**Kick-off: stationary pallet changer**

Food and pharmaceutical warehouses may not take wooden pallets from the truck into clean areas. Integrators ask us for a stationary pallet changer that moves an upright load from the pallet it came on to another one. The integrator anchors it, connects it and adds guarding to suit one customer's site. We plan 40 machines a year.

**Work**
- Load up to 1200 kg: cartons or crates, 760 to 800 mm wide, up to 1200 long and 1.5 m high, never tilted.
- Held with a reserve: at least 1.5 times its weight. Count on a friction of 0.5 at the goods' surfaces.
- Pallets 800 x 1200 x 144 mm (EN 13698), brought by hand pallet truck at floor level over a step of 5 mm at most.
- Bottom cartons that slip a little on the way must be level again when they meet the deck boards, and must not catch between them. Some customers want a slip sheet of up to 1 mm left under the goods.
- 20 changes an hour, 40,000 a year, for ten years.

**Site**
- Dry hall with a level concrete floor.
- Space 3.1 m wide and 3.3 m deep, including everything that moves.
- No part of the machine above 1.6 m at any time: the operator and truck drivers must see over it.
- At most 1.4 t, for the forklifts on site.
- Supply 400 V three-phase, 16 A; 3.5 kW at most. Electrical enclosure IP54.

**Safety**
- One operator at the loading front. Nothing may move until the site's guard is connected and closed.
- If power fails, the load stays held, and one person can set it down.

**Cost**
- Build cost below 30,000 euros.

We have a general fabrication and machine shop with painting and final assembly. Regular suppliers cover castings, forgings, mouldings, gears, plating, rubber, drives, hydraulics and controls.

The designer's answer:

**1. What the load asks**

1200 kg weighs 11.8 kN. Two gripping faces at 20 kN and a friction of 0.5 hold 2 x 20 x 0.5 = 20 kN, or 1.7 times the weight. I therefore design for 20 kN a side. A full load, 1.5 m high on its pallet, has its centre about 900 mm above the floor. Walls that reach from 175 to 975 mm hold it at and below its centre.

**2. Carry it upright, from behind**

- An inverter loses. The load must not tilt, and a loaded pallet 0.8 m wide and 1.64 m high sweeps a diagonal of 1.83 m.
- A gantry loses. The load's top is at 1.84 m when it is lifted 200 mm, so the beam would lie above the 1.6 m limit.
- Pallets one behind the other lose. A truck could reach the rear one only through the front bay. Two pallets, with a plate for levelling the cartons withdrawn behind them, would also need 2 x 1200 + 1235 = 3635 mm of depth.

So two bays lie side by side, 855 mm apart. A low mast behind them carries a beam, a carriage runs along the beam, and two padded walls run on the carriage. The front stays open for trucks.

**3. A mast that stands beside half its work**

The levelling plate withdraws behind the left bay, so the mast must stand behind the right one, with its uprights at x 330 and 870. With the load in the left bay, its centre lies 1.05 m ahead of the lift rails and outside both of them. The lift cylinder, midway between the rails and 1.12 m behind that centre, carries the weight, so the blocks take only the moments. The forward one is 11.8 x 1.12 = 13.2 kN m. Even if the near rail took it all, with blocks 630 mm apart, that is 21 kN a block from the payload alone. Side rollers in a channel are a poor match for this load plus the sideways one, so I use size 45 profile rails with long flanged blocks.

The beam is a 12 mm plate closed by a 3 mm folded channel into a box 190 mm deep, because the load twists it. Two 15 mm bulkheads carry the twist to the lift plates. Two braces tie the mast to the rear sill. Windows in the beam and carriage plates save mass.

**4. Walls that are held only at the back**

A truck needs the front, so each wall is a cantilever. From the middle of a full load to the cylinder's line is 0.65 m, which gives 20 x 0.65 = 13 kN m. Four blocks, 274 mm apart in pairs, take it through a 25 mm root plate with four ribs. The two wall ribs at rail height are solid for the first 350 mm, where the moment is greatest; beyond that they are tubes.

The wall's tip springs open under grip. The pad foam is therefore 8 mm thinner at the rear, so that front and rear cartons are gripped nearly alike.

The opening runs from 700 to 1200 mm, which leaves 200 mm on each side of an 800 mm load as it enters. The clamp cylinders lie back to back in the middle of the carriage and close by pulling. Outboard cylinders would make the swept width 800 + 2 x (105 + 200 + 355) + 1000 = 3120 mm before their mountings, which is too wide.

**5. One pump for six slides**

Electric screws would need a gearmotor, brake and drive for each axis. One 3 kW motor with an 11 L/min pump serves all six cylinders, and this choice follows from the cost aim. Position switches and piston stops replace encoders for the same reason.

| Axis | Need | Available |
|---|---|---|
| Lift, 63 bore, 250 stroke | 1200 kg + about 700 kg of machine: 18.6 kN | 28 kN at 90 bar |
| Shift, 50/28, 1000 stroke | about 1670 kg at 0.36 m/s²: 0.6 kN, plus drag | 12 kN pulling at 90 bar |
| Each clamp, 60/30, 250 stroke | 20 kN | 21.2 kN at 100 bar, 20 after 5 % drag |
| Platen, 50/28, 1235 stroke | 11.8 kN x 0.75 combined friction = 8.9 kN | 10.8 kN at 55 bar |
| Sheet gripper, 25 bore, 8 stroke | hold a sheet flat | 2.7 kN at 55 bar |

A holding valve keeps the lift up. Check valves and a 0.75 L accumulator keep the grip while the pump stands. A flow divider keeps the walls in step.

**6. A closed surface over an open pallet**

A stainless plate, 830 x 1445 x 4 mm, runs out over the new pallet. Its front edge is bevelled to 1.5 mm. Its underside is at 157 mm, 13 mm above a EUR pallet. The load is levelled on it, and then the plate withdraws. Two rollers stand 2 mm above it, so a 1 mm sheet passes beneath them into a small jaw. The jaw opens before the plate withdraws, and the sheet stays under the load.

The platen blocks' threads are only 10 mm deep, and M8 x 16 screws would engage just 7 mm of them. M8 x 20 screws over 2.5 mm wedge-locking washers pass 9 mm of sled and engage 20 - 2.5 - 9 = 8.5 mm.

**7. Made from plate and tube**

At 40 a year, patterns and dies do not pay. Frames are sawn S355 tube and laser-cut plate, welded. S235 serves the beam's folded box, the rail seats and most lightly loaded pieces.

Welding distorts, so every rail and block gets a groove that is milled after the main welds. A wall's root is milled with its ribs on, but before the long tubes, while it is short enough for the mill. The mast and the platen's track are separate weldments: each fits on the mill and has both its seats cut in one set-up. They are then screwed to a base that has no milled face. Structural parts are powder-coated with their seats masked; the platen's sled and fittings are zinc-plated.

**8. What we buy**

- Profile rails and blocks, cylinders, valves, power pack and accumulator.
- Load rollers with 6204 bearings.
- Steel enclosure, small controller, safety relay, and a pendant with hold-to-run selectors and an enabling button.
- A socket takes the site's light curtain or gate switch.

**9. Hoses that follow three slides**

- DN6 hoses hang in a slack loop from the pack to the lift beam and run through its box.
- Clamp hoses and two sensor leads roll in an energy chain of radius 100 on top of the beam.
- The gripper's hoses roll in one of radius 50 under the platen.
- Steel pipes run from the flow divider to the clamp cylinders.

**10. Assembly**

1. Weld the base; weld, mill and coat track and mast; screw them on and dowel the mast.
2. Fit the pallet stop, lift and platen rails, and their cylinders.
3. Fit sled, platen, gripper, rollers and pallet guide.
4. Bolt the lift beam to its blocks and pin the lift cylinder.
5. Fit the shift cylinder, the carriage and the clamp cylinders.
6. Slide the finished walls on from both ends.
7. Fit power pack, cabinet and hoses; fill, bleed and proof-load.
8. On site, anchor the frame, screw down the floor plate and connect the guard.

For service, holes in the carriage reach the shift blocks' grease nipples. The buffer lug unscrews, so that the carriage can run off its rails to the right. The divider's bleed screw empties the accumulator before any pipe is undone.

**11. Check against the brief**

- **1200 kg:** missed at the rail blocks. The cylinders' forces suffice, but the most loaded shift block has an estimated static safety of only 1.2, and the clamp blocks 1.3, once the carriage's bending is counted. Rail makers ask for 2 or more where a load can jolt, so both axes need larger blocks, on a stiffer carriage that bends them less.
- **Grip:** met while the pump can top it up: 1.7 times at a friction of 0.5, and 1.7 x 0.95 = 1.6 at the 95 % of pressure that releases the lift; 90 % would leave only 1.5. Missed without power: 10 mm of creep at each wall would draw 2 x 21.2 = 42 cm³ from the accumulator, whose gas fills only 0.75 x 19/101 = 0.14 L at 100 bar, by absolute pressures. The gas would grow by 30 %, which would cost 23 % of the grip and bring it down to about 1.3, or to 1.25 if the power fails just after that release; to be tested. To keep 1.5 even then, the gas may grow by only 7.7 %. That takes 0.042/0.077 = 0.55 L of it at 95 bar, or an accumulator of about 0.55 x 96/19 = 2.8 L. Its place, clear of the load, has to be worked out. At 0.3 it only just holds, so dusty or film-wrapped loads must be lighter: 1200 x 0.3/0.5 = 720 kg for the same reserve. A pressure transducer in the lift's line weighs each load in the first 40 mm, where 480 kg more add 15 bar; a load that is gripped higher up can't be lifted. The integrator sets its limit at full grip for the site's most slippery goods, and a heavier load can only be lowered. The limit falls in step with the grip that the operator dials, since half the pressure would hold 1200 kg only 1.7/2 = 0.85 times.
- **Load size:** met in width and height, but only for goods that do not overhang their pallet; the full length stays open. The opening is 700 to 1200 mm, and the load's centre lies below the walls' top. A 1200 mm load ends 5 mm ahead of the root plates and, higher up, only 2.5 mm ahead of the accumulator. A stack that leans back further would strike it, so the larger accumulator must sit further back.
- **Step:** met; 1 mm lip, rising to 3 mm in the right bay, bare floor in the left.
- **Levelling:** met for the plate's reach; the last drop is to be tested. The withdrawn plate's edge lies 35 mm behind a 1200 mm load, so a stroke of 1200 + 35 = 1235 mm brings it to the load's front. One of 1150 mm would leave the front 85 mm uncovered. Once the plate is out of the way, the load hangs in the grip again for 161 - 144 = 17 mm, and bottom cartons could slip anew.
- **Slip sheet:** to be tested. A 1 mm sheet fits under the rollers and into the jaw, but it is fed by hand, and with no stripper it stays only under a load that rests on it.
- **20 an hour:** to be tested. The slides need about 90 s of the 180 s. The truck must remove the finished load before the walls can return.
- **Ten years, 400,000 grips:** missed by estimate. The wall roots are estimated to last 750,000, but the stiffeners welded to the carriage's back see an estimated 165 MPa at each full grip of an 800 mm load, and their welds may crack sooner. With the roots at 100 MPa, that means 750,000 x (100/165)³ = 167,000 grips at best, since their fillet welds aren't ground like the roots'; stronger stiffeners must bring it down to the roots' 100 MPa, or to the lower stress that such fillets allow. The larger shift blocks must run 400,000 x 0.855 m = 342 km loaded; the present ones last at most 50 x 1.2³ = 86. The life of the lift blocks and of the mast's and beam's welds still has to be worked out.
- **Space:** met; 2.77 m wide between hard stops, 3.00 m deep, 1.40 m high with the lift up.
- **Mass:** first estimated at 1050 kg, but the pieces add up to about 1.2 t, and 30 L of oil add 26 kg. That would still pass the limit of 1.4 t; to be weighed.
- **Supply:** met for current, as the motor draws 6.3 A of the 16. Power is to be measured: 2.6 kW at the shaft / 0.85 + 0.24 kW for controls = 3.3 kW, which is close to 3.5 for assumed efficiencies. If it draws more, the relief valve must be set below 120 bar.
- **IP54:** to be tested, since we cut holes in a rated enclosure.
- **Guard and operator:** met for powered movement; without the guard signal the motor and valves stay dead, and the accumulator only lets gripping walls follow the goods. Missed for forgotten goods: no sensor looks for them between open walls, so that is left to the operator. Open walls or a carried load that shift into forgotten goods can topple them, and so can the plate as it comes forward; light sensors in both bays must bar all three. Where they can see past the walls, the rollers and the gripper has to be worked out.
- **Power failure:** met for setting down; a hand pump with the valves' push pins lowers the whole lift in 525 cm³ / 8 = 66 strokes. Holding stays open: valves hold the load, but with too little reserve until the larger accumulator is in, and the checks' leakage over a long failure is to be tested.
- **Cost:** not costed; the parts list must be priced against the 30,000 euros before release. One pump, switches in place of encoders, and cut and welded steel serve it.

**12. Loads that could still fall**

The model that follows doesn't have the larger blocks, the stiffer carriage with its stronger stiffeners, the larger accumulator or the light sensors yet. All hold up its release, because a load could fall. With the oil, they must fit into the 200 kg left.

design.py (build123d, millimetres) builds the pieces and their assembly, and ends with product, the parts list, where each made piece names the folder of its shop programs. Its other words: bodies: what moves as one, the first standing still; joins: how the copies of a body hold; joints: a tree, each at 0 in the pose drawn; after: joints that move first; holds_by: the pair that keeps a setting, or hand, or load; loose: taken away before the rest moves; stops: copies that meet at the end of a range; springs: their two ends; cables: drawn only; order: each copy with the way it comes from, and how far; show: about six seconds of the product at work; stands: false if it is held, hung or bolted down; mounted: what a wall, door or bench holds; bends: pressed aside as the other moves; carries: the load of its use; yearly: how many are made in a year; spec: the ratings, loads, sizes and flows of such a product; drives: what moves each axis; tools: tool points with their payload. Part 1 of 6:

FILE: design.py
"""Stationary side-shifting pallet changer with a platen unit in its left bay.

X runs across the two bays, Y to the rear and Z up. The origin lies on the floor under the left pad's face.
"""

from math import atan2, cos, degrees, radians, sin, sqrt, tan

from build123d import *


def row(first, pitch, count):
    return [first + k * pitch for k in range(count)]


def grid(xs, ys):
    return [(x, y) for y in ys for x in xs]


def pair(middle, spacing):
    return [middle - spacing / 2, middle + spacing / 2]


# ---------------------------------------------------------------- standard parts
CLEAR = {4: 4.5, 5: 5.5, 6: 6.6, 8: 9, 10: 11, 12: 13.5, 16: 18, 20: 21}
PITCH = {4: 0.7, 5: 0.8, 6: 1, 8: 1.25, 10: 1.5, 12: 1.75, 16: 2, 20: 2.5}
SINK = 2.24  # head of ISO 10642, in diameters
WASHER = {8: (8.4, 16, 1.6), 12: (13, 24, 2.5), 20: (21, 37, 3)}  # ISO 7089: bore, outside, thickness
LOCK_WASHER = (8.7, 13.5, 2.5)  # wedge-locking pair for M8
RIVET_NUT_D, RIVET_NUT_L = 11, 16.5  # M8, in the walls of tubes
CLINCH = {5: (6.4, 8.7, 2), 6: (8.7, 11, 4)}  # self-clinching nuts: hole, body, height
CLIP_OUT, CLIP_AXIS, CLIP_TAB = 10, 4.5, 1.6  # P-clips: the lead lies beside the screw
VENT_D, PANEL_HOLE, GROMMET_HOLE, TRIM_LIP, TRIM_T = 6, 7.5, 22, 5, 1.5
STRADDLE_PLAY, WELD_NOTCH = 1, 24  # of a plate that straddles a tube; across a half-round notch in a welded edge
EDGE, FINE_EDGE = 1, 0.5  # chamfers of turned pieces

# Profile rails to ISO 12090-1: width, height, hole pitch, screw, counterbore, its depth, its cap's thickness, and the room in its groove
RAIL_45 = dict(w=45, h=38, pitch=105, screw=12, bore=20, sunk=17, cap=4, room=0.1)
RAIL_30 = dict(w=28, h=26, pitch=80, screw=8, bore=14, sunk=12, cap=3, room=0.1)
# Their blocks: width, height over the rail's seat, gap under them, lengths, holes along and across, thread, and the room in its groove
FLANGED_45 = dict(rail=RAIL_45, w=120, waist=86, h=60, gap=9.5, body=129, length=171, holes=(80, 100), screw=12, deep=16, room=0.3)
HIGH_45 = dict(rail=RAIL_45, w=86, waist=86, h=70, gap=9.5, body=97, length=139, holes=(60, 60), screw=10, deep=17, room=0.2)
LONG_45 = dict(HIGH_45, body=129, length=171, holes=(80, 60))
HIGH_30 = dict(rail=RAIL_30, w=60, waist=60, h=45, gap=6, body=70, length=97, holes=(40, 40), screw=8, deep=10, room=0.1)
BLOCK_PLAY = 0.04
# Every rail and block lies in a groove that is milled after welding; the deep ones take side loads on their shoulders
SEAT, DEEP_SEAT, SEAT_R, SEAT_RUN_OUT = 2, 3, 12, 14
NIPPLE_OUT = 6  # an angled grease nipple stands this far from its block

# Cylinders: bore, outside, rod, stroke, length of base cap and of gland
LIFT_CYL = dict(bore=63, od=75, rod=36, stroke=250, cap=40, gland=45)
SHIFT_CYL = dict(bore=50, od=60, rod=28, stroke=1000, cap=32, gland=60)
CLAMP_CYL = dict(bore=60, od=70, rod=30, stroke=250, cap=30, gland=45)
PLATEN_CYL = dict(bore=50, od=60, rod=28, stroke=1235, cap=40, gland=50)
PISTON_L, PORT_BOSS, PORT_D, ROD_THREAD, STUD_L = 30, 10, 16, 20, 50
# The two long rods sit in wide holes between spherical washers (DIN 6319), and are nutted up fully retracted
ROD_HOLE, LONG_STUD_L, BALL_SEAT, BALL_WASHER, BARREL_PLAY = 26, 70, (50, 8), (36, 3), 3  # washers: outside, height
BALL_SET_H = BALL_SEAT[1] + BALL_WASHER[1]
BASE_PORT_IN, ROD_PORT_IN = 14, 30  # from the floor of the bore, and from the gland's face
ROD_SEAL, WIPER, PISTON_SEAL = (16, 7, 4), (5, 4, 3), (11, 8, 4)  # place, width and depth of each groove
SEAL_SQUEEZE = 0.6
EYE_R, EYE_W, EYE_NECK = 24, 40, 36
ELBOW_H, PIPE_ELBOW_L, HOSE_ELBOW_L = 21, 26, 62
PIN_D, PIN_PLAY, PIN_HEAD_D, PIN_HEAD_H, PIN_TAIL = 25, 0.08, 32, 5, 4
CHEEK_T, CHEEK_GAP = 12, 42
PIN_GRIP = CHEEK_GAP + 2 * CHEEK_T + 1
CLIP_GROOVE_D, CLIP_GROOVE_W, CLIP_T = 23.9, 1.3, 1.2  # DIN 471, size 25
SWITCH_L, SWITCH_T, SWITCH_BACK, SWITCH_NOSE, SWITCH_HOLES, SWITCH_TAP = 50, 10, 5.5, 10.5, 30, 9
SWITCH_IN, SWITCH_LEAD = 6, 12  # its screws lie this far behind the rail's seat; a block trips it this far before the place, and the axis ramps down
BUFFER_D, BUFFER_L, BUFFER_SQUEEZE = 30, 30, 4
SENSING_GAP = 2


def switch_places(blocks, travel, block):
    reach = block["body"] / 2 - SWITCH_LEAD
    return [blocks[0] + travel[0] - reach, blocks[1] + travel[1] + reach]


LIFT_RANGE = (-10, LIFT_CYL["stroke"] - 10)  # it sets a load down lower than it picked it up
LIFT_ZONES = (40, 160)  # low: the walls may open; raised: the carriage may shift
BAY = -855  # from the right bay's centre to the left one's
SHIFT_RANGE = (130 - SHIFT_CYL["stroke"], 130)
CLAMP_RANGE = (50 - CLAMP_CYL["stroke"], 50)  # closing is positive: the opening is 1200 to 700
PLATEN_RANGE = (750 - PLATEN_CYL["stroke"], 750)  # withdrawn, its edge lies 35 behind the pallet; fully out, it reaches the front of a 1200 load
JAW_LIFT, GRIP_STROKE = 5, 8  # the jaw lands on the platen with stroke in hand

# ---------------------------------------------------------------- clamp walls
OPENING = 800
LOAD_X = OPENING / 2
WALL_FRONT, WALL_REAR, WALL_BOTTOM, WALL_H = -112, 1135, 175, 800
WALL_TOP = WALL_BOTTOM + WALL_H
FACING_T, FOAM_T, BACKING_T, SKIN_T = 3, 37.5, 1, 3
TOE_IN = 8  # the foam is thinner at the rear by what the wall's tip springs open under a middling grip
SKIN_X = -(FACING_T + FOAM_T + BACKING_T + SKIN_T)  # outer face of the left skin
RIB_W, RIB_H, RIB_WALL, SILL_H, EDGE_TUBE_WALL, WALL_POST_WALL, POST_CAP_T = 60, 50, 5, 60, 4, 3, 3
RIB_STUB_L, SPIGOT_T, SPIGOT_PLAY = 350, 12, 0.6  # the two ribs at rail height are solid next to the root plate
WALL_X = SKIN_X - RIB_W
ROOT_T = 25
ROOT_Y = WALL_REAR - ROOT_T
RIB_Y = WALL_FRONT + RIB_H
CLAMP_Z, CLAMP_RAIL_GAP = 589, 398
CLAMP_RAIL_Z = pair(CLAMP_Z, CLAMP_RAIL_GAP)
PAD_L = 1210
TOE_ANGLE = degrees(atan2(TOE_IN, PAD_L))
PAD_STUDS = grid(row(335, 254, 4), row(111, 300, 3))  # from the wall's lower front corner
PAD_STUD_L, PAD_STUD_HOLE = 20, 8.3
WALL_BLOCK_X = [-38, 236]
ROOT_HEEL_X, ROOT_NECK_X, ROOT_SLOT_X, ROOT_SLOT, ROOT_THROAT_X, ROOT_ARM, ROOT_TIP = -34, -20, -72, 90, (10, 70), 196, 70
ROOT_RIB_X, ROOT_RIB_H, ROOT_RIB_END, ROOT_RIB_T = (-95, -45, 60, 275), 50, 15, 20
ROOT_RIB_Z = [z for rail in CLAMP_RAIL_Z for z in pair(rail, 162)]  # one on each side of the blocks, with 11 for its weld
WALL_BOLTS = [(x + dx, z + dz - CLAMP_Z) for x, z in grid(WALL_BLOCK_X, CLAMP_RAIL_Z) for dx, dz in grid(*(pair(0, s) for s in FLANGED_45["holes"]))]
OUTER_BOLTS, SUNK_BOLTS = [bolt for bolt in WALL_BOLTS if bolt[0] < SKIN_X], [bolt for bolt in WALL_BOLTS if bolt[0] > SKIN_X]
LOW_HEAD_H, SUNK_BORE, SUNK_DEPTH = 7, 20, 7.5  # the heads behind the load lie below the root plate's face
GUARD_W, GUARD_H, GUARD_T, GUARD_R = 240, 246, 8, 12
GUARD_STUDS, GUARD_STUD_L = grid([-75], pair(0, 164)), 40  # on its back
WALL_LUG_X, WALL_LUG_T, WALL_LUG_H, WALL_LUG_REACH = -100, 20, 130, 50

# ---------------------------------------------------------------- shift carriage
CARRIAGE_Y = WALL_REAR + FLANGED_45["h"] - 2 * SEAT
CARRIAGE_W, CARRIAGE_BOTTOM, CARRIAGE_TOP, CARRIAGE_T = 1660, 316, 838, 15
CARRIAGE_BACK = CARRIAGE_Y + CARRIAGE_T
CLAMP_RAIL_HOLES = row(25, RAIL_45["pitch"], 16)
CLAMP_RAIL_X = LOAD_X - CARRIAGE_W / 2
BLANKING_SCREWS = grid(pair(LOAD_X, 1086), [429, 827])  # close the holes for the lifting eyes
# Stiffeners on its back reach under the walls' outer blocks at every opening: a ridge over the beam, and an angle to EN 10056 in front of it
RIDGE_L, RIDGE_W, RIDGE_T, RIDGE_Z, RIDGE_TAPER, RIDGE_END = 1300, 90, 8, 824, 300, 15
ANGLE_L, ANGLE_WEB, ANGLE_FLANGE, ANGLE_T, ANGLE_Z, ANGLE_MITRE = 1400, 70, 50, 6, 375, 45
BLOCK_PAD, LONG_BLOCK_PAD, BLOCK_PAD_T = (90, 100), (120, 100), 8  # under each shift block
# Windows: left, right, bottom, top. The fifth reaches the shift cylinder's gland and hose from the left bay; the others lighten the plate
CARRIAGE_WINDOWS = [(-240, -70, 470, 665), (-5, 105, 520, 670), (140, 320, 480, 735), (480, 625, 480, 735), (770, 1015, 450, 745), (660, 735, 520, 690), (1080, 1200, 435, 745)]
WINDOW_R, GREASE_HOLE = 30, 16
CLAMP_CYL_OUT = 37
CLAMP_CYL_Y = CARRIAGE_Y - CLAMP_CYL_OUT
CLAMP_PIN_X = pair(LOAD_X, 56)
ANCHOR_W, ANCHOR_REACH = 120, 68
DIVIDER_W, DIVIDER_H, DIVIDER_T, DIVIDER_Z = 90, 100, 55, 962  # it stands on the arm post, over the walls' blocks
DIVIDER_SCREWS, DIVIDER_INLETS, DIVIDER_TAIL = grid(pair(0, 60), [-22]), pair(0, 60), 25
DIVIDER_OUTLETS, DIVIDER_OUTLET_OUT, DIVIDER_NUT, PIPE_LANES = [11, 33], 46, 12, [9, 21.5]  # to the base and the rod port, on each side of the middle
ACCUMULATOR_D, ACCUMULATOR_H, ACCUMULATOR_OUT = 121, 144, 23
LIMIT_X, LIMIT_Z, LIMIT_SCREWS = -340, 642, grid([-62, -32], pair(0, 18))
CARRIAGE_CLIPS = grid([120, -190], [690])  # keep the switch's lead out of the wall's way
ARM_X, ARM_W, ARM_L, ARM_T = 520, 60, 205, 8  # carries the energy chain's moving end
ARM_POST_LEFT, ARM_POST_T = 350, 10

# ---------------------------------------------------------------- lift beam
BEAM_Y = CARRIAGE_BACK + BLOCK_PAD_T + HIGH_45["h"] - 2 * SEAT
BEAM_LEFT, BEAM_RIGHT, BEAM_H, BEAM_BOTTOM, BEAM_T = -1015, 1065, 480, 305, 12
BEAM_BACK, BEAM_TOP = BEAM_Y + BEAM_T, BEAM_BOTTOM + BEAM_H
SHIFT_RAIL_Z = pair(606, 300)
SHIFT_RAIL_X, SHIFT_RAIL_L, SHIFT_RAIL_HOLES = -890, 1835, row(25, RAIL_45["pitch"], 18)
SHIFT_BLOCK_X = [CLAMP_RAIL_X + CLAMP_RAIL_HOLES[k] + RAIL_45["pitch"] / 2 for k in (4, 10)]
SHIFT_BLOCKS = list(zip(SHIFT_RAIL_Z, (LONG_45, HIGH_45)))  # the lower rail carries the long ones
SHIFT_BOLTS = [(x + dx, z + dz) for z, block in SHIFT_BLOCKS for x in SHIFT_BLOCK_X for dx, dz in grid(*(pair(0, s) for s in block["holes"]))]
SHIFT_CYL_Y, SHIFT_CYL_Z = BEAM_Y - 35, 597
SHIFT_BOLT_SUNK = SEAT + 0.5  # their heads lie below the clamp rail's seat
GREASE_HOLES = [(x + side * (block["length"] / 2 + NIPPLE_OUT), z) for z, block in SHIFT_BLOCKS for x, side in zip(SHIFT_BLOCK_X, (1, -1))]  # free when the walls are open
LUG_T, LUG_REACH, TAIL_LUG_H, TAIL_LUG_X = 20, 64, 126, -990
SHIFT_TAIL_X = TAIL_LUG_X + LUG_T
SADDLE_X, SADDLE_T, BUFFER_DROP = 130, 15, 62
ROD_LUG_X = SADDLE_X + SADDLE_T - SHIFT_RANGE[0] + BUFFER_L - BUFFER_SQUEEZE
BUFFER_LUG_X = SADDLE_X - SHIFT_RANGE[1] - BUFFER_L + BUFFER_SQUEEZE - SADDLE_T
BUFFER_LUG_H, BUFFER_LUG_TAPS, BUFFER_LUG_TAP = 56, pair(0, 32), 18
BUFFER_LUG_SCREWS = grid([BUFFER_LUG_X + SADDLE_T / 2], [SHIFT_CYL_Z - BUFFER_DROP + z for z in BUFFER_LUG_TAPS])
SHIFT_SWITCH_X = switch_places(SHIFT_BLOCK_X, (BAY, 0), HIGH_45)  # they stop the carriage at the centre of each bay
HOSE_D, LEAD_D = 12, 5  # thermoplastic hose SAE 100R7, DN6, 190 bar, which bends to R35
SHIFT_HOSE_Z = SHIFT_CYL_Z + SHIFT_CYL["od"] / 2 + PORT_BOSS + ELBOW_H
HOSE_CLAMP_X, HOSE_CLAMP_SCREWS = -712, pair(0, 36)
BEAM_HOSE_HOLES, BEAM_HOSE_SLOT = [(255, SHIFT_HOSE_Z), (445, SHIFT_HOSE_Z + 30)], (84, 28, 10)
LOOP_LANES, LOOP_CLAMP_H, LOOP_AXIS, LOOP_CLAMP_SCREWS = [-18, 0, 18], 48, 36, pair(0, 66)
ARCH_CLAMP_X, ARCH_CLAMP_Z = -972, 530  # holds the platen's hoses behind the beam
BEAM_CLIPS = [(1040, 440), (1040, 470), (1030, 700), (1054, 700)]
BEAM_END_SCREW_Z, BEAM_END_TAP = 352, 12  # a screw in the left edge closes the hole for the transport stay
BEAM_WINDOWS = [(-380, -165, 495, 715), (-115, 100, 495, 715), (175, 300, 495, 620), (360, 540, 495, 650), (660, 840, 495, 715), (895, 960, 495, 715)]  # lighten the plate
BOX_LEFT, BOX_L, BOX_BOTTOM, BOX_H, BOX_DEPTH, BOX_T, BOX_R = -950, 1960, 345, 425, 190, 3, 4  # torsion box
BOX_BACK, BOX_Z, BOX_TOP = BEAM_BACK + BOX_DEPTH, BOX_BOTTOM + BOX_H / 2, BOX_BOTTOM + BOX_H
BULKHEAD_T, BULKHEAD_TAB, BULKHEAD_WINDOW, SLOT_PLAY = 6, 200, (130, 320), 0.25
MAST_BULKHEAD_T, MAST_TAB, MAST_TAB_OUT = 15, 380, 12  # its tab is welded in the lift plate
PLUG_SLOT, PLUG_Y = (12, 64, 0), [50, 140]  # slots in the box's flanges over the mast bulkheads, filled with weld and ground flush
TRAY_LEFT, TRAY_L, TRAY_W, TRAY_H, TRAY_T, TRAY_R, TRAY_NOSE = -785, 1600, 90, 36, 2, 2, 25
TRAY_Y = BEAM_BACK + 60
TRAY_SCREWS = row(-700, 480, 4)
TRAY_SLOT_X, TRAY_SLOT = 20, (70, 56, 15)
CHAIN_R, CHAIN_X, CHAIN_BRACKET, CHAIN_SCREWS = 100, 100, (40, 78, 36), pair(0, 62)  # energy chain: radius and fixed end
ARM_Z = BOX_TOP + TRAY_T + 2 * CHAIN_R - ARM_T

# ---------------------------------------------------------------- mast
MAST_X, MAST_GAP = 600, 540
UPRIGHT_X = pair(MAST_X, MAST_GAP)
BULKHEAD_X = [BOX_LEFT + 30, BOX_LEFT + BOX_L - 30]
LIFT_PLATE_W, LIFT_PLATE_T, LIFT_PLATE_WAIST, LIFT_BLOCK_Z = 140, 15, (90, 470), [230, 860]
LIFT_RIB_W, LIFT_RIB_H, LIFT_RIB_END = 80, 155, 15
LIFT_PLATE_H, LIFT_PLATE_Z = LIFT_BLOCK_Z[1] - LIFT_BLOCK_Z[0] + LIFT_PLATE_W, sum(LIFT_BLOCK_Z) / 2
LIFT_BOLTS = [(dx, z + dz - LIFT_PLATE_Z) for z in LIFT_BLOCK_Z for dz, dx in grid(*(pair(0, s) for s in FLANGED_45["holes"]))]
LIFT_SEAT_Y, LIFT_SEAT_W, LIFT_SEAT_T = BOX_BACK + LIFT_PLATE_T - DEEP_SEAT + FLANGED_45["h"], 55, 20
LIFT_RAIL_Z, LIFT_RAIL_L, LIFT_RAIL_HOLES = 125, 1100, row(25, RAIL_45["pitch"], 11)
LIFT_SWITCH_Z = switch_places(LIFT_BLOCK_Z, LIFT_ZONES, FLANGED_45)
UPRIGHT, UPRIGHT_WALL, UPRIGHT_L, UPRIGHT_VENT_Z, HEAD_T = 100, 5, 1125, 40, 4
UPRIGHT_CLIP_Z = [380, 620, 780]
MAST_Y = LIFT_SEAT_Y - DEEP_SEAT + LIFT_SEAT_T + UPRIGHT / 2
# The mast is a weldment of its own, screwed and dowelled to two pads on the sill and bolted to the braces
FLANGE_W, FLANGE_L, FLANGE_T, MAST_PAD_T, FLANGE_SCREWS = 170, 120, 12, 15, grid(pair(0, 136), [-28, 16])  # a key passes panel and cover bars
DOWEL_D, DOWEL_L, DOWEL_AT = 10, 24, (68, -6)
BRACE_W, BRACE_T, BRACE_L, BRACE_LEAN, BRACE_BOLTS = 50, 10, 900, 30, row(795, 40, 3)
BRACE_TOE, BRACE_HEEL, BRACE_FLARE = 15, 40, 110  # its legs before and behind the rear sill
BRACE_LUG_T, BRACE_LUG_W, BRACE_LUG_LAP, BRACE_LUG_H, BRACE_LUG_END = 8, 70, 40, 120, 25
PANEL_T, PANEL_IN, PANEL_W, PANEL_BOTTOM, PANEL_H = 3, 14, MAST_GAP - UPRIGHT, 125, 1065
COVER_W, COVER_BOTTOM, COVER_H, COVER_T, COVER_NOTCH = PANEL_W - 10, 860, 375, 1.5, (90, 130)
COVER_BAR_W, COVER_BAR_T, COVER_BAR_Z, COVER_SCREW_X = 30, 6, [1030, 1210], pair(0, 360)
LIFT_FOOT_PIN, LIFT_ROD_OUT = 50, 14
LIFT_FOOT_W, LIFT_FOOT_NOSE, LIFT_FOOT_NECK, LIFT_FOOT_LEG = 64, 30, 20, (12, 20)  # a leg: width and depth
LIFT_CHEEK_H, LIFT_CHEEK_NOSE, LIFT_CHEEK_HEEL, LIFT_CHEEK_RIM = 180, 35, 50, 45
HOSE_ENTRY_X, HAND_HOLE_Z, HAND_HOLE = 470, 650, (90, 150)

# ---------------------------------------------------------------- base
FOOT_T, BASE, BASE_WALL = 10, 80, 3
BASE_Z, BASE_TOP = FOOT_T + BASE / 2, FOOT_T + BASE
LEFT_X, LEFT_FRONT, LEFT_END = -950, -115, 2805
RIGHT_X, RIGHT_FRONT = 1205, -150
CENTRE_X, CROSS_Y, TIE_Y = 20, 1255, 2620
REAR_SILL_Y = MAST_Y + 540
RIGHT_END = REAR_SILL_Y + BASE / 2
SILL_LEFT, STRAP_T = 190, 4
SILL_L, MAST_Z = RIGHT_X - BASE / 2 - SILL_LEFT, BASE_TOP + MAST_PAD_T + FLANGE_T
# The platen's track is a weldment of its own, screwed to the back of the cross beam
CROSS_BACK, TRACK_PLATE_T, TRACK_PLATE_EDGE, TRACK_PLATE_WAIST = CROSS_Y + BASE / 2, 10, 25, 35
TRACK_Y, TRACK_SCREWS = CROSS_BACK + TRACK_PLATE_T, grid([LEFT_X + 70, CENTRE_X + 70], pair(0, 36))
TRACK_BUSH_D, TRACK_BUSH_TAP = 20, 30
RIGHT_BEAM_HOLES, RIGHT_BEAM_HOLE_D = row(190, 195, 6), 12  # for a pallet guide in the right bay
CAP_T = 4
FOOT_L, FOOT_OUT, MAST_FOOT_W, MAST_ANCHORS = 130, 22, 250, pair(0, 190)  # the M16 anchors are set on site
SILL_CLIP_X, CENTRE_CLIP_Y, FRAME_EARTH_X = row(260, 370, 3), 2400, 1115
END_PLATE_LEFT, END_PLATE_T, END_PLATE_H = -1062, 15, 92
END_PLATE_W = LEFT_X + BASE / 2 - END_PLATE_LEFT
LEFT_TOE_L, LEFT_TOE_TAB, LEFT_TOE_ANCHOR, RIGHT_TOE = 110, (50, 60), (-26, 30), (95, 110)  # the anchor lies beside the platen cylinder
SIDE_GUARD_L, SIDE_GUARD_H, SIDE_GUARD_T = 230, 115, 8
FLOOR_LEFT, FLOOR_FRONT, FLOOR_T, FLOOR_CORNER = -50, -190, 3, (55, 140)
FLOOR_LIP, FLOOR_RAMP = 1, 115
FLOOR_HOLE, FLOOR_SINK = 8, 12  # for countersunk concrete screws of 7.5
FLOOR_W, FLOOR_L = RIGHT_X - BASE / 2 - FLOOR_LEFT, CROSS_Y - BASE / 2 - FLOOR_FRONT
FLOOR_SCREWS = grid(row(75, 370, 4), [145]) + grid([75, FLOOR_W - 30], row(545, 400, 3))  # it lies loose, and is screwed to the floor on site
KERB_X, KERB_Y, KERB_L, KERB_H, KERB_T, KERB_NOSE = -32, -70, 1250, 25, 10, 90
GUIDE_LEFT, GUIDE_FRONT, GUIDE_W, GUIDE_L, GUIDE_T, GUIDE_LEAD = -980, -70, 118, 1160, 5, (45, 60)
GUIDE_STEP = 65
GUIDE_SCREWS = grid([43], row(120, 338, 4))
GUIDE_BAR_X, GUIDE_BAR_Y, GUIDE_BAR_W, GUIDE_BAR_H, GUIDE_BAR_L = -890, -5, 20, 50, 1085

# ---------------------------------------------------------------- pallet stops
STOP_Y, CROSS_FACE = ROOT_Y - 5, CROSS_Y - BASE / 2  # both bays stop a pallet here, so a load that fills it stays clear of the root plates
STUB_X, STUB_L = pair(LOAD_X + BAY, 710), CROSS_FACE - STOP_Y - CAP_T
DOG_X, DOG_T, DOG_FRONT, DOG_HEEL, DOG_PLAY = pair(LOAD_X, 700), 15, 12, 15, 0.5  # turned up, the right bay's stop lets a short load go further in
DOG_Y, DOG_L = CROSS_FACE - DOG_HEEL, CROSS_FACE - DOG_HEEL - STOP_Y
STOP_BAR, STOP_BAR_L, STOP_LUG_H = 16, DOG_X[1] - DOG_X[0] + DOG_T, 40
SHOULDER_D, SHOULDER_L, SHOULDER_THREAD, DOG_HOLE = 12, 16, 10, 12.2  # ISO 7379

# ---------------------------------------------------------------- platen unit
PLATEN_RAIL_X = [-930, CENTRE_X]
PLATEN_RAIL_Y, PLATEN_RAIL_L, PLATEN_RAIL_HOLES = 1300, 1505, row(32.5, RAIL_30["pitch"], 19)
PLATEN_SEAT_W, PLATEN_SEAT_T = 40, 16
PLATEN_SEAT_TOP = BASE_TOP + PLATEN_SEAT_T - DEEP_SEAT
SLED_Z, SLED_T = PLATEN_SEAT_TOP + HIGH_30["h"] - DEEP_SEAT, 12
SLED_LEFT, SLED_RIGHT, SLED_FRONT, SLED_L = -1050, 60, 1780, 280
SLED_TONGUE, SLED_WINDOW = (-640, -290, 120), (-540, 1925, 600, 130)  # left, right, length; centre and size
SLED_SIDE_WINDOW = (-190, -50, 1860, 1990)
PLATEN_BLOCK_Y = pair(SLED_FRONT + SLED_L / 2, 160)
SLED_BOLTS = [(x + dx, y + dy) for x, y in grid(PLATEN_RAIL_X, PLATEN_BLOCK_Y) for dx, dy in grid(*(pair(0, s) for s in HIGH_30["holes"]))]
PLATEN_SWITCH_Y = switch_places(PLATEN_BLOCK_Y, PLATEN_RANGE, HIGH_30)
PLATEN_X, PLATEN_W, PLATEN_FRONT, PLATEN_L, PLATEN_T, PLATEN_LIP, PLATEN_BEVEL = -445, 830, 390, 1445, 4, 1.5, 15
PLATEN_Z = SLED_Z + SLED_T  # pallets of up to 150 pass under it; for higher ones it stays withdrawn
PLATEN_TOP = PLATEN_Z + PLATEN_T
GRIP_X, GRIP_Y = -476, 1705
PLATEN_SCREWS = grid([-596, -334], [GRIP_Y]) + grid(row(PLATEN_X - 375, 250, 4), [1808])
PLATEN_CYL_X, PLATEN_CYL_Z = -1028, 58
DROP_Y, DROP_T, DROP_W, DROP_BELOW = SLED_FRONT + 10, 15, 60, 32
GUSSET_L, GUSSET_T, GUSSET_OVER = 240, 10, 32
CRADLE_Y, CRADLE_T = 1120, 10
PAD_X, SLIDE_PAD, SLIDE_PAD_GAP, SLIDE_PAD_EDGE, SLIDE_PAD_SCREWS = pair(PLATEN_X, 742), (70, 50), 0.2, 3, pair(0, 40)
ROLLER_D, ROLLER_W, ROLLER_CORE_D, ROLLER_GAP = 85, 88, 62, 2  # a sheet of up to 1.5 passes under them into the jaw
ROLLER_X = pair(PLATEN_X, PLATEN_W - ROLLER_W)
AXLE_D, AXLE_Y, AXLE_Z = 20, 1183, PLATEN_TOP + ROLLER_GAP + ROLLER_D / 2
BEARING_D, BEARING_W, BEARING_RING_D = 47, 14, 28.6  # 6204
COLLAR_D, COLLAR_W, SLEEVE_D, AXLE_CAP_D, AXLE_CAP_H, AXLE_CAP_R, AXLE_PLAY = 28, 12, 42, 40, 14, 10, 0.25
COLLAR_L, COLLAR_SCREW = COLLAR_W - 0.5, 4
STAND_T, STAND_BLOCK_T, STAND_R, STAND_W = 12, 25, 34, 50
STAND_CHEEK_X = [-995, ROLLER_X[0] - ROLLER_W / 2 - COLLAR_W - STAND_T]
SLEEVE_L = (STAND_CHEEK_X[1] - STAND_CHEEK_X[0] - STAND_T - STAND_BLOCK_T) / 2 - 0.5
STAND_BLOCK_X = (sum(STAND_CHEEK_X) + STAND_T - STAND_BLOCK_T) / 2
STAND_LEFT, STAND_FRONT, STAND_BASE, STAND_BASE_T = -1046, 1100, (182, 190), 8
STAND_SCREWS = grid([-965], pair(1195, 130))
AXLE_POST_X = ROLLER_X[1] + ROLLER_W / 2 + COLLAR_W
AXLE_L = AXLE_POST_X + STAND_T - STAND_CHEEK_X[0]
GRIP_POSTS, GRIP_POST_D, GRIP_POST_L, JAW_HOLE = grid(pair(0, 140), [18]), 16, 60, 16.5  # behind the cylinder, so that a lip of 120 goes in under it
BRIDGE, BRIDGE_NOSE, BRIDGE_T = (208, 62), 25, 8
JAW, JAW_NOSE, JAW_T, JAW_LEAD = (196, 90), 55, 10, (15, 4)  # its nose passes under the axle; lead-in: length and height
GRIP_CYL, GRIP_CYL_SCREWS, GRIP_ROD_D, GRIP_BORE, GRIP_PORTS = (66, 45, 42), pair(0, 44), 14, 25, [(-9, 32), (9, 10)]  # ports that close and open
JAW_Z, BRIDGE_Z = PLATEN_TOP + JAW_LIFT, PLATEN_TOP + GRIP_POST_L
SPRING_D, SPRING_WIRE, SPRING_FREE, SPRING_COILS = 23, 2.5, 64, 7
SPRING_L = BRIDGE_Z - JAW_Z - JAW_T
TIE_Y_PLACES = [210, 480, 800]
GRIP_HOSE_Y, GRIP_HOSE_D = [2173, 2208], 9
# The gripper's hoses roll in an energy chain under the platen; its fixed end lies at half the stroke
GRIP_CHAIN_R, GRIP_BRACKET, GRIP_CHAIN_SCREWS, GRIP_CHAIN_Y = 50, (40, 56, 27), pair(0, 42), 1900
GRIP_CHAIN_FIXED_Y, SLED_EAR_W = GRIP_CHAIN_Y + sum(PLATEN_RANGE) / 2, 64
GRIP_TRAY_W, GRIP_TRAY_H, GRIP_TRAY_Z = 76, 20, SLED_Z - GRIP_BRACKET[2] - 2 * GRIP_CHAIN_R - TRAY_T

# ---------------------------------------------------------------- power pack and cabinet
PACK_X, PACK_Y = MAST_X, MAST_Y + 275
TANK, TANK_LID_T = (440, 290, 260), 8
BEARER_W, BEARER_T, BEARER_TOP, MOUNT_D, MOUNT_H = 50, 10, 70, 40, 30
BEARER_FRONT, BEARER_L = MAST_Y + UPRIGHT / 2, REAR_SILL_Y - MAST_Y - (UPRIGHT + BASE) / 2
MOUNTS = grid(pair(0, 340), pair(0, 350))
TANK_Z, TANK_FOOT_T = BEARER_TOP + MOUNT_H, 5
LID_TOP = TANK_Z + TANK[2] + TANK_LID_T
MOTOR_AT, MANIFOLD_AT, FILTER_AT, BREATHER_AT, JUNCTION_AT = (95, 0), (HOSE_ENTRY_X - PACK_X, 40), (-52, -102), (185, -120), (-70, 118)
MOTOR_FLANGE_D, MOTOR_FLANGE_T, BELL_T, MOTOR_SCREWS = 250, 14, 10, grid(pair(0, 152), pair(0, 152))  # IEC 60072 flange FF215
CARTRIDGE_D, CARTRIDGE_L, FLOW_VALVE_Z, HAND_PUMP_X, GAUGE_X = 22, 15, 60, -20, 22
MANIFOLD, MANIFOLD_FOOT_T, MANIFOLD_SCREWS = (80, 70, 330), 12, grid(pair(0, 104), pair(0, 48))
STATIONS = dict(zip(("lift", "gripper", "platen", "clamp", "shift"), row(85, 50, 5)))  # valve heights over the lid
VALVE_SCREWS, VALVE_GRIP, VALVE_PLUGS, VALVE_H = grid(pair(0, 40.5), pair(0, 32)), 42, pair(0, 120), 80  # ISO 4401, size 03
FILTER_SCREWS, FILTER_EAR_T, JUNCTION_SCREWS, JUNCTION = grid(pair(0, 100), [0]), 12, grid(pair(0, 86), [0]), (70, 50, 55)
MOTOR_SHAFT_D, MOTOR_SHAFT_L, PUMP_SHAFT_D, PUMP_FACE = 28, 60, 15, -95
COUPLING_D, COUPLING_Z, COUPLING_SCREW_Z = 55, (-86, -20), [-35, -72]
MOTOR_KEY, PUMP_KEY = (8, 3, -47, -5), (5, 2, -84, -61)  # DIN 6885: width, height over the shaft, ends
G_QUARTER, G_HALF, G_THREE_QUARTERS = (13.2, 1.337), (21, 1.814), (26.4, 1.814)  # ISO 228: diameter, pitch
PORT_X, PORT_NOSE = pair(0, 44), 45
POST, POST_WALL, POST_L, POST_X, POST_Y = 40, 2, 880, 985, [MAST_Y + 20, REAR_SILL_Y - 10]
CABINET, CABINET_T, CABINET_Z, CABINET_RIM = (600, 380, 200), 1.5, 810, 34
CABINET_BOLTS, SEALING_WASHER_T = grid(pair(0, POST_Y[1] - POST_Y[0]), pair(0, 220)), 2
GEAR_PLATE, GEAR_PLATE_T, GEAR_PLATE_Z, GEAR_PLATE_SCREWS = (490, 300), 2.5, 16, grid(pair(0, 460), pair(0, 270))
DIN_L, DIN_H, DIN_Y, DIN_SCREWS = 460, 7.5, [50, -85], pair(0, 430)
DOOR_T, DOOR_GAP, DOOR_SCREWS = 2, 4, grid(row(-288, 192, 4), pair(0, 356)) + grid(pair(0, 576), [0])
GASKET, GASKET_W, GASKET_T = (556, 336), 8, 6
EARTH_STUD_D, EARTH_STUD_L, EARTH_WASHER_T, EARTH_LUG_T, EARTH_LUG_L = 6, 16, 0.7, 0.8, 22
PLATE_EARTH, DOOR_EARTH, WALL_EARTH = (205, -45), (210, -130), (256, -60)
DEVICE_HOLE, DEVICE_Z = 22.5, 150  # IEC 60947-5-1; the cabinet's top has no control that moves an axis
DEVICES = GUARD_AT, STOP_AT, RESET_AT, ISOLATOR_AT = -110, 20, 95, 215
GLANDS, GLAND_Z, GLAND_HOLE = row(-225, 41, 12), 110, 16.2
# The operator carries the pendant to the loading front, from where he sees both bays; it is drawn parked on the cabinet
PENDANT, PENDANT_T, PENDANT_LID_T, PENDANT_AT, PENDANT_GLAND_Z = (416, 80, 62), 3, 3, (1062, 1810), 22
PENDANT_SCREWS, PENDANT_DEVICES = grid(pair(0, 398), pair(0, 62)), [-163, *row(-106, 38, 7), 160]  # stop button, five selectors, grip dial, read-out, enabling button
HOOK_Z, HOOK_L, HOOK_T, COIL_R, COIL_TURNS = 850, 110, 8, 160, 7  # its 8 m lead hangs on the rear post
# Gear on the upper rail: place, width, height, depth
GEAR = {"Motor breaker": (170, 45, 97, 90), "Contactor": (None, 45, 77, 86), "Power supply": (-5, 60, 110, 105), "Safety relay": (-60, 23, 99, 105), "Controller": (-145, 110, 100, 75)}
CONTACTOR_X = [115, 60]
TERMINALS = (-15, 390, 50, 45)

# ---------------------------------------------------------------- workpieces
PALLET_W, PALLET_L, PALLET_H, PALLET_FRONT = 800, 1200, 144, -12
STEEL_PALLET_X, STEEL_PALLET_H, STEEL_LEG_IN = LOAD_X + BAY, 148, 3
STEEL_PALLET_FRONT = STOP_Y + STEEL_LEG_IN - PALLET_L
CARTON, CARTON_T, LOAD_LEFT, LOAD_FRONT = (388, 553, 401), 4, 3, -7
LOAD_Z = FLOOR_T + PALLET_H
CARTONS = [(i * CARTON[0], j * CARTON[1], k * CARTON[2]) for k in range(4) for j in range(2) for i in range(2)]

# A flat piece is drawn on XY. These stand it up with its thickness toward the front, the rear, the right or the left.
FRONTWARD, REARWARD = Rot(90, 0, 0), Rot(0, 0, 180) * Rot(90, 0, 0)
RIGHTWARD, LEFTWARD = Rot(0, 0, 90) * Rot(90, 0, 0), Rot(0, 0, -90) * Rot(90, 0, 0)
DOWNWARD = Rot(180, 0, 0)
CORNER, STANDING = (Align.MIN, Align.MIN), (Align.CENTER, Align.CENTER, Align.MIN)


# ================================================================ features that many pieces share
def box_section(w, h, wall, plane):
    """A cold-formed hollow section to EN 10219."""
    with BuildSketch(plane) as section:
        RectangleRounded(w, h, 2 * wall)
        RectangleRounded(w - 2 * wall, h - 2 * wall, wall, mode=Mode.SUBTRACT)
    return section.sketch


def channel_section(w, h, t, r):
    """A folded channel across X, lying on its back."""
    with BuildSketch(Plane.YZ) as section:
        with Locations((0, h)):
            RectangleRounded(w, 2 * h, r + t)
            RectangleRounded(w - 2 * t, 2 * (h - t), r, mode=Mode.SUBTRACT)
            Rectangle(w, h, align=(Align.CENTER, Align.MIN), mode=Mode.SUBTRACT)
    return section.sketch


def outline(*corners, radius=0):
    """A polygon; a corner given with a third number is rounded to it."""
    with BuildSketch() as shape:
        Polygon(*[c[:2] for c in corners], align=None)
        for c in corners:
            if r := c[2] if len(c) > 2 else radius:
                fillet(shape.vertices().sort_by_distance((*c[:2], 0))[0], r)
    return shape.sketch


def holes(places, d, top, depth=None, plane=Plane.XY):
    """Holes from the face at height top; right through the piece if no depth is given."""
    with Locations(plane.offset(top)), Locations(*places):
        Hole(d / 2, depth) if depth is None else Cylinder(d / 2, depth, align=(Align.CENTER, Align.CENTER, Align.MAX), mode=Mode.SUBTRACT)


def countersinks(places, size, top, below=0):
    with Locations((0, 0, top)), Locations(*places):
        CounterSinkHole(CLEAR[size] / 2, SINK * size / 2 + below, counter_sink_angle=90)


def seats(places, size, depth, face):
    """Grooves for rails or blocks in the face at that height."""
    with BuildSketch(Plane.XY.offset(face)) as section:
        with Locations(*places):
            RectangleRounded(*size, SEAT_R)
    extrude(section.sketch, depth, both=True, mode=Mode.SUBTRACT)


def windows(cuts, x, y):
    """Rounded windows, each given by its left, right, bottom and top; the sketch's origin lies at x, y."""
    for left, right, bottom, top in cuts:
        with Locations((left - x, bottom - y)):
            RectangleRounded(right - left, top - bottom, WINDOW_R, align=CORNER, mode=Mode.SUBTRACT)


def straddle(width, wall, top):
    """Opens a sketch's foot for a tube whose top lies at that height."""
    with Locations((0, top)):
        RectangleRounded(width + STRADDLE_PLAY, 2 * width, 2 * wall - STRADDLE_PLAY, align=(Align.CENTER, Align.MAX), mode=Mode.SUBTRACT)


def seat_size(length, guide):
    return length + 2 * SEAT_RUN_OUT, guide["w"] + guide["room"]


def turned(*profile):
    """Half of a round piece's section, as (radius, height)."""
    with BuildSketch(Plane.XZ) as section:
        Polygon(*profile, align=None)
    return section.sketch


def cuboid(x0, x1, y0, y1, z0, z1, mode=Mode.ADD):
    with Locations((x0, y0, z0)):
        Box(x1 - x0, y1 - y0, z1 - z0, align=Align.MIN, mode=mode)


def rounds(places, d, z0, z1, plane=Plane.XY, mode=Mode.ADD):
    with Locations(plane.offset(z0)), Locations(*places):
        Cylinder(d / 2, z1 - z0, align=STANDING, mode=mode)


def hexagon(af, z0, z1, plane=Plane.XY, mode=Mode.ADD):
    with BuildSketch(plane.offset(z0)) as section:
        RegularPolygon(af / 2, 6, major_radius=False)
    extrude(section.sketch, z1 - z0, mode=mode)


def relative(places, x, y):
    return [(a - x, b - y) for a, b in places]


ALONG_Y = Plane((0, 0, 0), x_dir=(1, 0, 0), z_dir=(0, 1, 0))
LEFT_EDGE = Plane((0, 0, 0), x_dir=(0, 1, 0), z_dir=(-1, 0, 0))
ORIGIN = [(0, 0)]

# ================================================================ base: MAG-welded, then powder-coated
BASE_SCREWS = [(GUIDE_LEFT + x, GUIDE_FRONT + y) for x, y in GUIDE_SCREWS] + STAND_SCREWS
LEFT_BEAM_NUTS = relative(BASE_SCREWS, LEFT_X, LEFT_FRONT)
CROSS_LEFT = LEFT_X + BASE / 2
CROSS_L, TIE_L, TRACK_L = RIGHT_X - LEFT_X - BASE, CENTRE_X - LEFT_X - BASE, LEFT_END - TRACK_Y
CROSS_BEAM_BUSHES = relative(TRACK_SCREWS, CROSS_LEFT, 0)
CROSS_BEAM_NUTS = [(x + dx - CROSS_LEFT, 0) for x in PAD_X for dx in SLIDE_PAD_SCREWS]
GRIP_HOSE_HOLES = [y - TRACK_Y for y in GRIP_HOSE_Y]
CENTRE_TAP, SILL_TAPS = CENTRE_CLIP_Y - TRACK_Y, [x - SILL_LEFT for x in SILL_CLIP_X]
GRIP_TRAY_L, GRIP_TRAY_NUTS = TIE_Y - BASE / 2 - TRACK_Y, grid([GRIP_CHAIN_FIXED_Y - TRACK_Y], GRIP_CHAIN_SCREWS)


def make_left_beam():
    with BuildPart() as part:
        extrude(box_section(BASE, BASE, BASE_WALL, ALONG_Y), CROSS_BACK - LEFT_FRONT)
        holes(LEFT_BEAM_NUTS, RIVET_NUT_D, BASE / 2, BASE / 2)
    return part.part


def make_right_beam():
    with BuildPart() as part:
        extrude(box_section(BASE, BASE, BASE_WALL, ALONG_Y), RIGHT_END - RIGHT_FRONT)
        holes(grid([0], RIGHT_BEAM_HOLES), RIGHT_BEAM_HOLE_D, BASE / 2, BASE / 2)
    return part.part


def make_cross_beam():
    with BuildPart() as part:
        extrude(box_section(BASE, BASE, BASE_WALL, Plane.YZ), CROSS_L)
        holes(CROSS_BEAM_NUTS, RIVET_NUT_D, BASE / 2, BASE / 2)
        holes(CROSS_BEAM_BUSHES, TRACK_BUSH_D, BASE / 2, plane=Plane.XZ)
        holes([(CROSS_L / 2, 0)], VENT_D, 0, BASE / 2)
    return part.part


def make_track_bush():
    """Welded through both walls of the cross beam."""
    with BuildPart() as part:
        Cylinder(TRACK_BUSH_D / 2, BASE, align=STANDING)
        holes(ORIGIN, 12, BASE, TRACK_BUSH_TAP + 2 * PITCH[12])
    return part.part


def make_track_plate():
    """Ties the track's two beams at the front; it is low between them, where the gripper's chain comes near."""
    (left, _), (right, _), half = *TRACK_SCREWS[:2], BASE / 2
    left, right, inner, waist = left + TRACK_PLATE_EDGE, right + TRACK_PLATE_EDGE, CENTRE_X - half - TRACK_PLATE_EDGE, TRACK_PLATE_WAIST - half
    with BuildPart() as part:
        extrude(outline((LEFT_X - half, -half), (right, -half), (right, half), (inner, half), (inner - half, waist), (left + half, waist), (left, half), (LEFT_X - half, half),
                        radius=2 * BASE_WALL), TRACK_PLATE_T)
        holes(TRACK_SCREWS, CLEAR[12], TRACK_PLATE_T)
    return part.part


def make_chain_tray():
    """The gripper's energy chain rolls in it, between the track plate and the rear tie."""
    with BuildPart() as part:
        extrude(channel_section(GRIP_TRAY_W, GRIP_TRAY_H, TRAY_T, TRAY_R), GRIP_TRAY_L)
        holes(GRIP_TRAY_NUTS, CLINCH[6][0], TRAY_T)
    return part.part


def make_centre_beam():
    with BuildPart() as part:
        extrude(box_section(BASE, BASE, BASE_WALL, ALONG_Y), TRACK_L)
        holes(grid(GRIP_HOSE_HOLES, [0]), GROMMET_HOLE, BASE / 2, plane=Plane.YZ)
        holes([(CENTRE_TAP, 0)], 4, BASE / 2, BASE / 2, Plane.YZ)
    return part.part


def vented_tube(w, h, wall, length):
    """A tube along X that welds close at both ends, with a vent in its underside."""
    with BuildPart() as part:
        extrude(box_section(w, h, wall, Plane.YZ), length)
        holes([(length / 2, 0)], VENT_D, 0, h / 2)
    return part.part


def make_rear_tie():
    return vented_tube(BASE, BASE, BASE_WALL, TIE_L)


def make_track_beam():
    return vented_tube(BASE, BASE, BASE_WALL, TRACK_L)


def make_sill_strap():
    """Closes the left ends of both sills, and ties them to the cross beam."""
    with BuildPart() as part:
        with BuildSketch(ALONG_Y):
            Rectangle(STRAP_T, BASE)
        extrude(amount=RIGHT_END - CROSS_BACK)
    return part.part


def make_mast_sill():
    with BuildPart() as part:
        add(vented_tube(UPRIGHT, BASE, UPRIGHT_WALL, SILL_L))
        holes(grid(SILL_TAPS, [0]), 4, UPRIGHT / 2, UPRIGHT / 2, Plane.XZ)
    return part.part


def make_rear_sill():
    with BuildPart() as part:
        add(vented_tube(BASE, BASE, BASE_WALL, SILL_L))
        holes(grid(SILL_TAPS, [0]), 4, BASE / 2, BASE / 2, ALONG_Y)
    return part.part


def foot(width, anchors):
    """Its origin lies under the tube, and its anchors toward +X."""
    with BuildPart() as part:
        extrude(outline((-BASE / 2, -width / 2), (FOOT_L - BASE / 2, -width / 2, 20), (FOOT_L - BASE / 2, width / 2, 20), (-BASE / 2, width / 2)), FOOT_T)
        holes(grid([FOOT_L - BASE / 2 - FOOT_OUT], anchors), CLEAR[16], FOOT_T)
    return part.part


def make_foot():
    return foot(BASE, [0])


def make_mast_foot():
    """Holds down 16 kN; a drill reaches its two anchors past the lift plate."""
    return foot(MAST_FOOT_W, MAST_ANCHORS)

def make_left_toe():
    dx, dy = LEFT_TOE_TAB
    with BuildPart() as part:
        extrude(outline((-dx, 0, 20), (END_PLATE_W, 0, 10), (END_PLATE_W, LEFT_TOE_L), (0, LEFT_TOE_L, 10), (-dx, dy, 20)), FOOT_T)
        holes([LEFT_TOE_ANCHOR], CLEAR[16], FOOT_T)
    return part.part


def make_right_toe():
    w, length = RIGHT_TOE
    with BuildPart() as part:
        extrude(outline((0, 0, 10), (w, 0, 10), (w, length, 10), (0, length)), FOOT_T)
    return part.part


def make_end_plate():
    with BuildPart() as part:
        extrude(outline((0, 0), (END_PLATE_W, 0), (END_PLATE_W, END_PLATE_H, 4), (0, END_PLATE_H, 4)), END_PLATE_T)
        holes([(PLATEN_CYL_X - END_PLATE_LEFT, PLATEN_CYL_Z - FOOT_T)], CLEAR[ROD_THREAD], END_PLATE_T)
    return part.part


def make_beam_cap():
    with BuildPart() as part:
        with BuildSketch():
            RectangleRounded(BASE, BASE, 2 * BASE_WALL)
        extrude(amount=CAP_T)
    return part.part


def make_cradle():
    """Catches the platen cylinder's gland end, which is free to follow the rod. Its origin is the cylinder's axis."""
    r, beam = PLATEN_CYL["od"] / 2 + BARREL_PLAY, LEFT_X - BASE / 2 - PLATEN_CYL_X
    with BuildPart() as part:
        extrude(outline((-r + 8, -r - 10, 5), (beam, -r - 10), (beam, 0), (-r + 8, 0)), CRADLE_T)
        holes(ORIGIN, 2 * r, CRADLE_T)
    return part.part


def make_side_guard():
    with BuildPart() as part:
        extrude(outline((0, 0), (SIDE_GUARD_L, 0), (SIDE_GUARD_L, SIDE_GUARD_H, 10), (0, SIDE_GUARD_H, 10)), SIDE_GUARD_T)
    return part.part


def make_floor_plate():
    dx, dy = FLOOR_CORNER
    with BuildPart() as part:
        extrude(outline((0, 0), (FLOOR_W - dx, 0), (FLOOR_W, dy), (FLOOR_W, FLOOR_L), (0, FLOOR_L)), FLOOR_T)
        with BuildSketch(Plane.YZ):  # lead-in for the pallet truck
            Polygon((0, FLOOR_LIP), (FLOOR_RAMP, FLOOR_T), (0, FLOOR_T), align=None)
        extrude(amount=FLOOR_W, mode=Mode.SUBTRACT)
        with Locations((0, 0, FLOOR_T)), Locations(*FLOOR_SCREWS):
            CounterSinkHole(FLOOR_HOLE / 2, FLOOR_SINK / 2, counter_sink_angle=90)
    return part.part


def make_kerb():
    with BuildPart() as part:
        extrude(outline((0, 0), (KERB_L, 0), (KERB_L, KERB_H), (KERB_NOSE, KERB_H), (0, 6)), KERB_T)
    return part.part


def make_pallet_stop():
    return vented_tube(BASE, BASE, BASE_WALL, STUB_L)


def make_stop_dog():
    """Drawn turned up about its origin. Turned down, its heel bears on the cross beam and takes the truck's push."""
    with BuildPart() as part:
        extrude(outline((-DOG_FRONT, -DOG_HEEL), (DOG_HEEL, -DOG_HEEL, 20), (DOG_HEEL, DOG_L), (-DOG_FRONT, DOG_L, 3)), DOG_T)
        holes(ORIGIN, DOG_HOLE, DOG_T)
    return part.part


def make_stop_bar():
    """Ties the two dogs; turned up, it lies past their centre."""
    with BuildPart() as part:
        with BuildSketch(Plane.YZ):
            Rectangle(STOP_BAR, STOP_BAR)
        extrude(amount=STOP_BAR_L)
    return part.part


def make_stop_lug():
    half = STOP_LUG_H / 2
    with BuildPart() as part:
        extrude(outline((-DOG_FRONT, -half, 8), (DOG_HEEL, -half), (DOG_HEEL, half), (-DOG_FRONT, half, 8)), DOG_T)
        holes(ORIGIN, SHOULDER_THREAD, DOG_T)
    return part.part


def make_pallet_guide():
    dx, dy = GUIDE_LEAD
    with BuildPart() as part:
        extrude(outline((0, GUIDE_STEP), (GUIDE_W - dx, GUIDE_STEP, 3), (GUIDE_W - dx, 0, 3), (GUIDE_W, dy, 20), (GUIDE_W, GUIDE_L), (0, GUIDE_L)), GUIDE_T)
        holes(GUIDE_SCREWS, CLEAR[8] + 0.5, GUIDE_T)
    return part.part


def make_guide_bar():
    with BuildPart() as part:
        with BuildSketch(ALONG_Y):
            Rectangle(GUIDE_BAR_W, GUIDE_BAR_H)
        extrude(amount=GUIDE_BAR_L)
    return part.part


def rail_seat(w, t, length, rail, screws, switches):
    """Flat bar along X under a rail; its +Y edge is tapped for the end switches."""
    with BuildPart() as part:
        with BuildSketch(Plane.YZ):
            Rectangle(w, t, align=(Align.CENTER, Align.MIN))
        extrude(amount=length)
        seats([(length / 2, 0)], seat_size(length, rail), DEEP_SEAT, t)
        holes(grid(screws, [0]), rail["screw"], t)
        holes(grid(switches, [SWITCH_IN + DEEP_SEAT - t]), 4, w / 2, SWITCH_TAP + 2 * PITCH[4], ALONG_Y)
    return part.part


PLATEN_SEAT_TAPS = [PLATEN_RAIL_Y + PLATEN_RAIL_L - y for place in PLATEN_SWITCH_Y for y in pair(place, SWITCH_HOLES)]
LIFT_SEAT_TAPS = [LIFT_RAIL_Z + LIFT_RAIL_L - z for place in LIFT_SWITCH_Z for z in pair(place, SWITCH_HOLES)]


def make_platen_seat():
    return rail_seat(PLATEN_SEAT_W, PLATEN_SEAT_T, PLATEN_RAIL_L, RAIL_30, PLATEN_RAIL_HOLES, PLATEN_SEAT_TAPS)
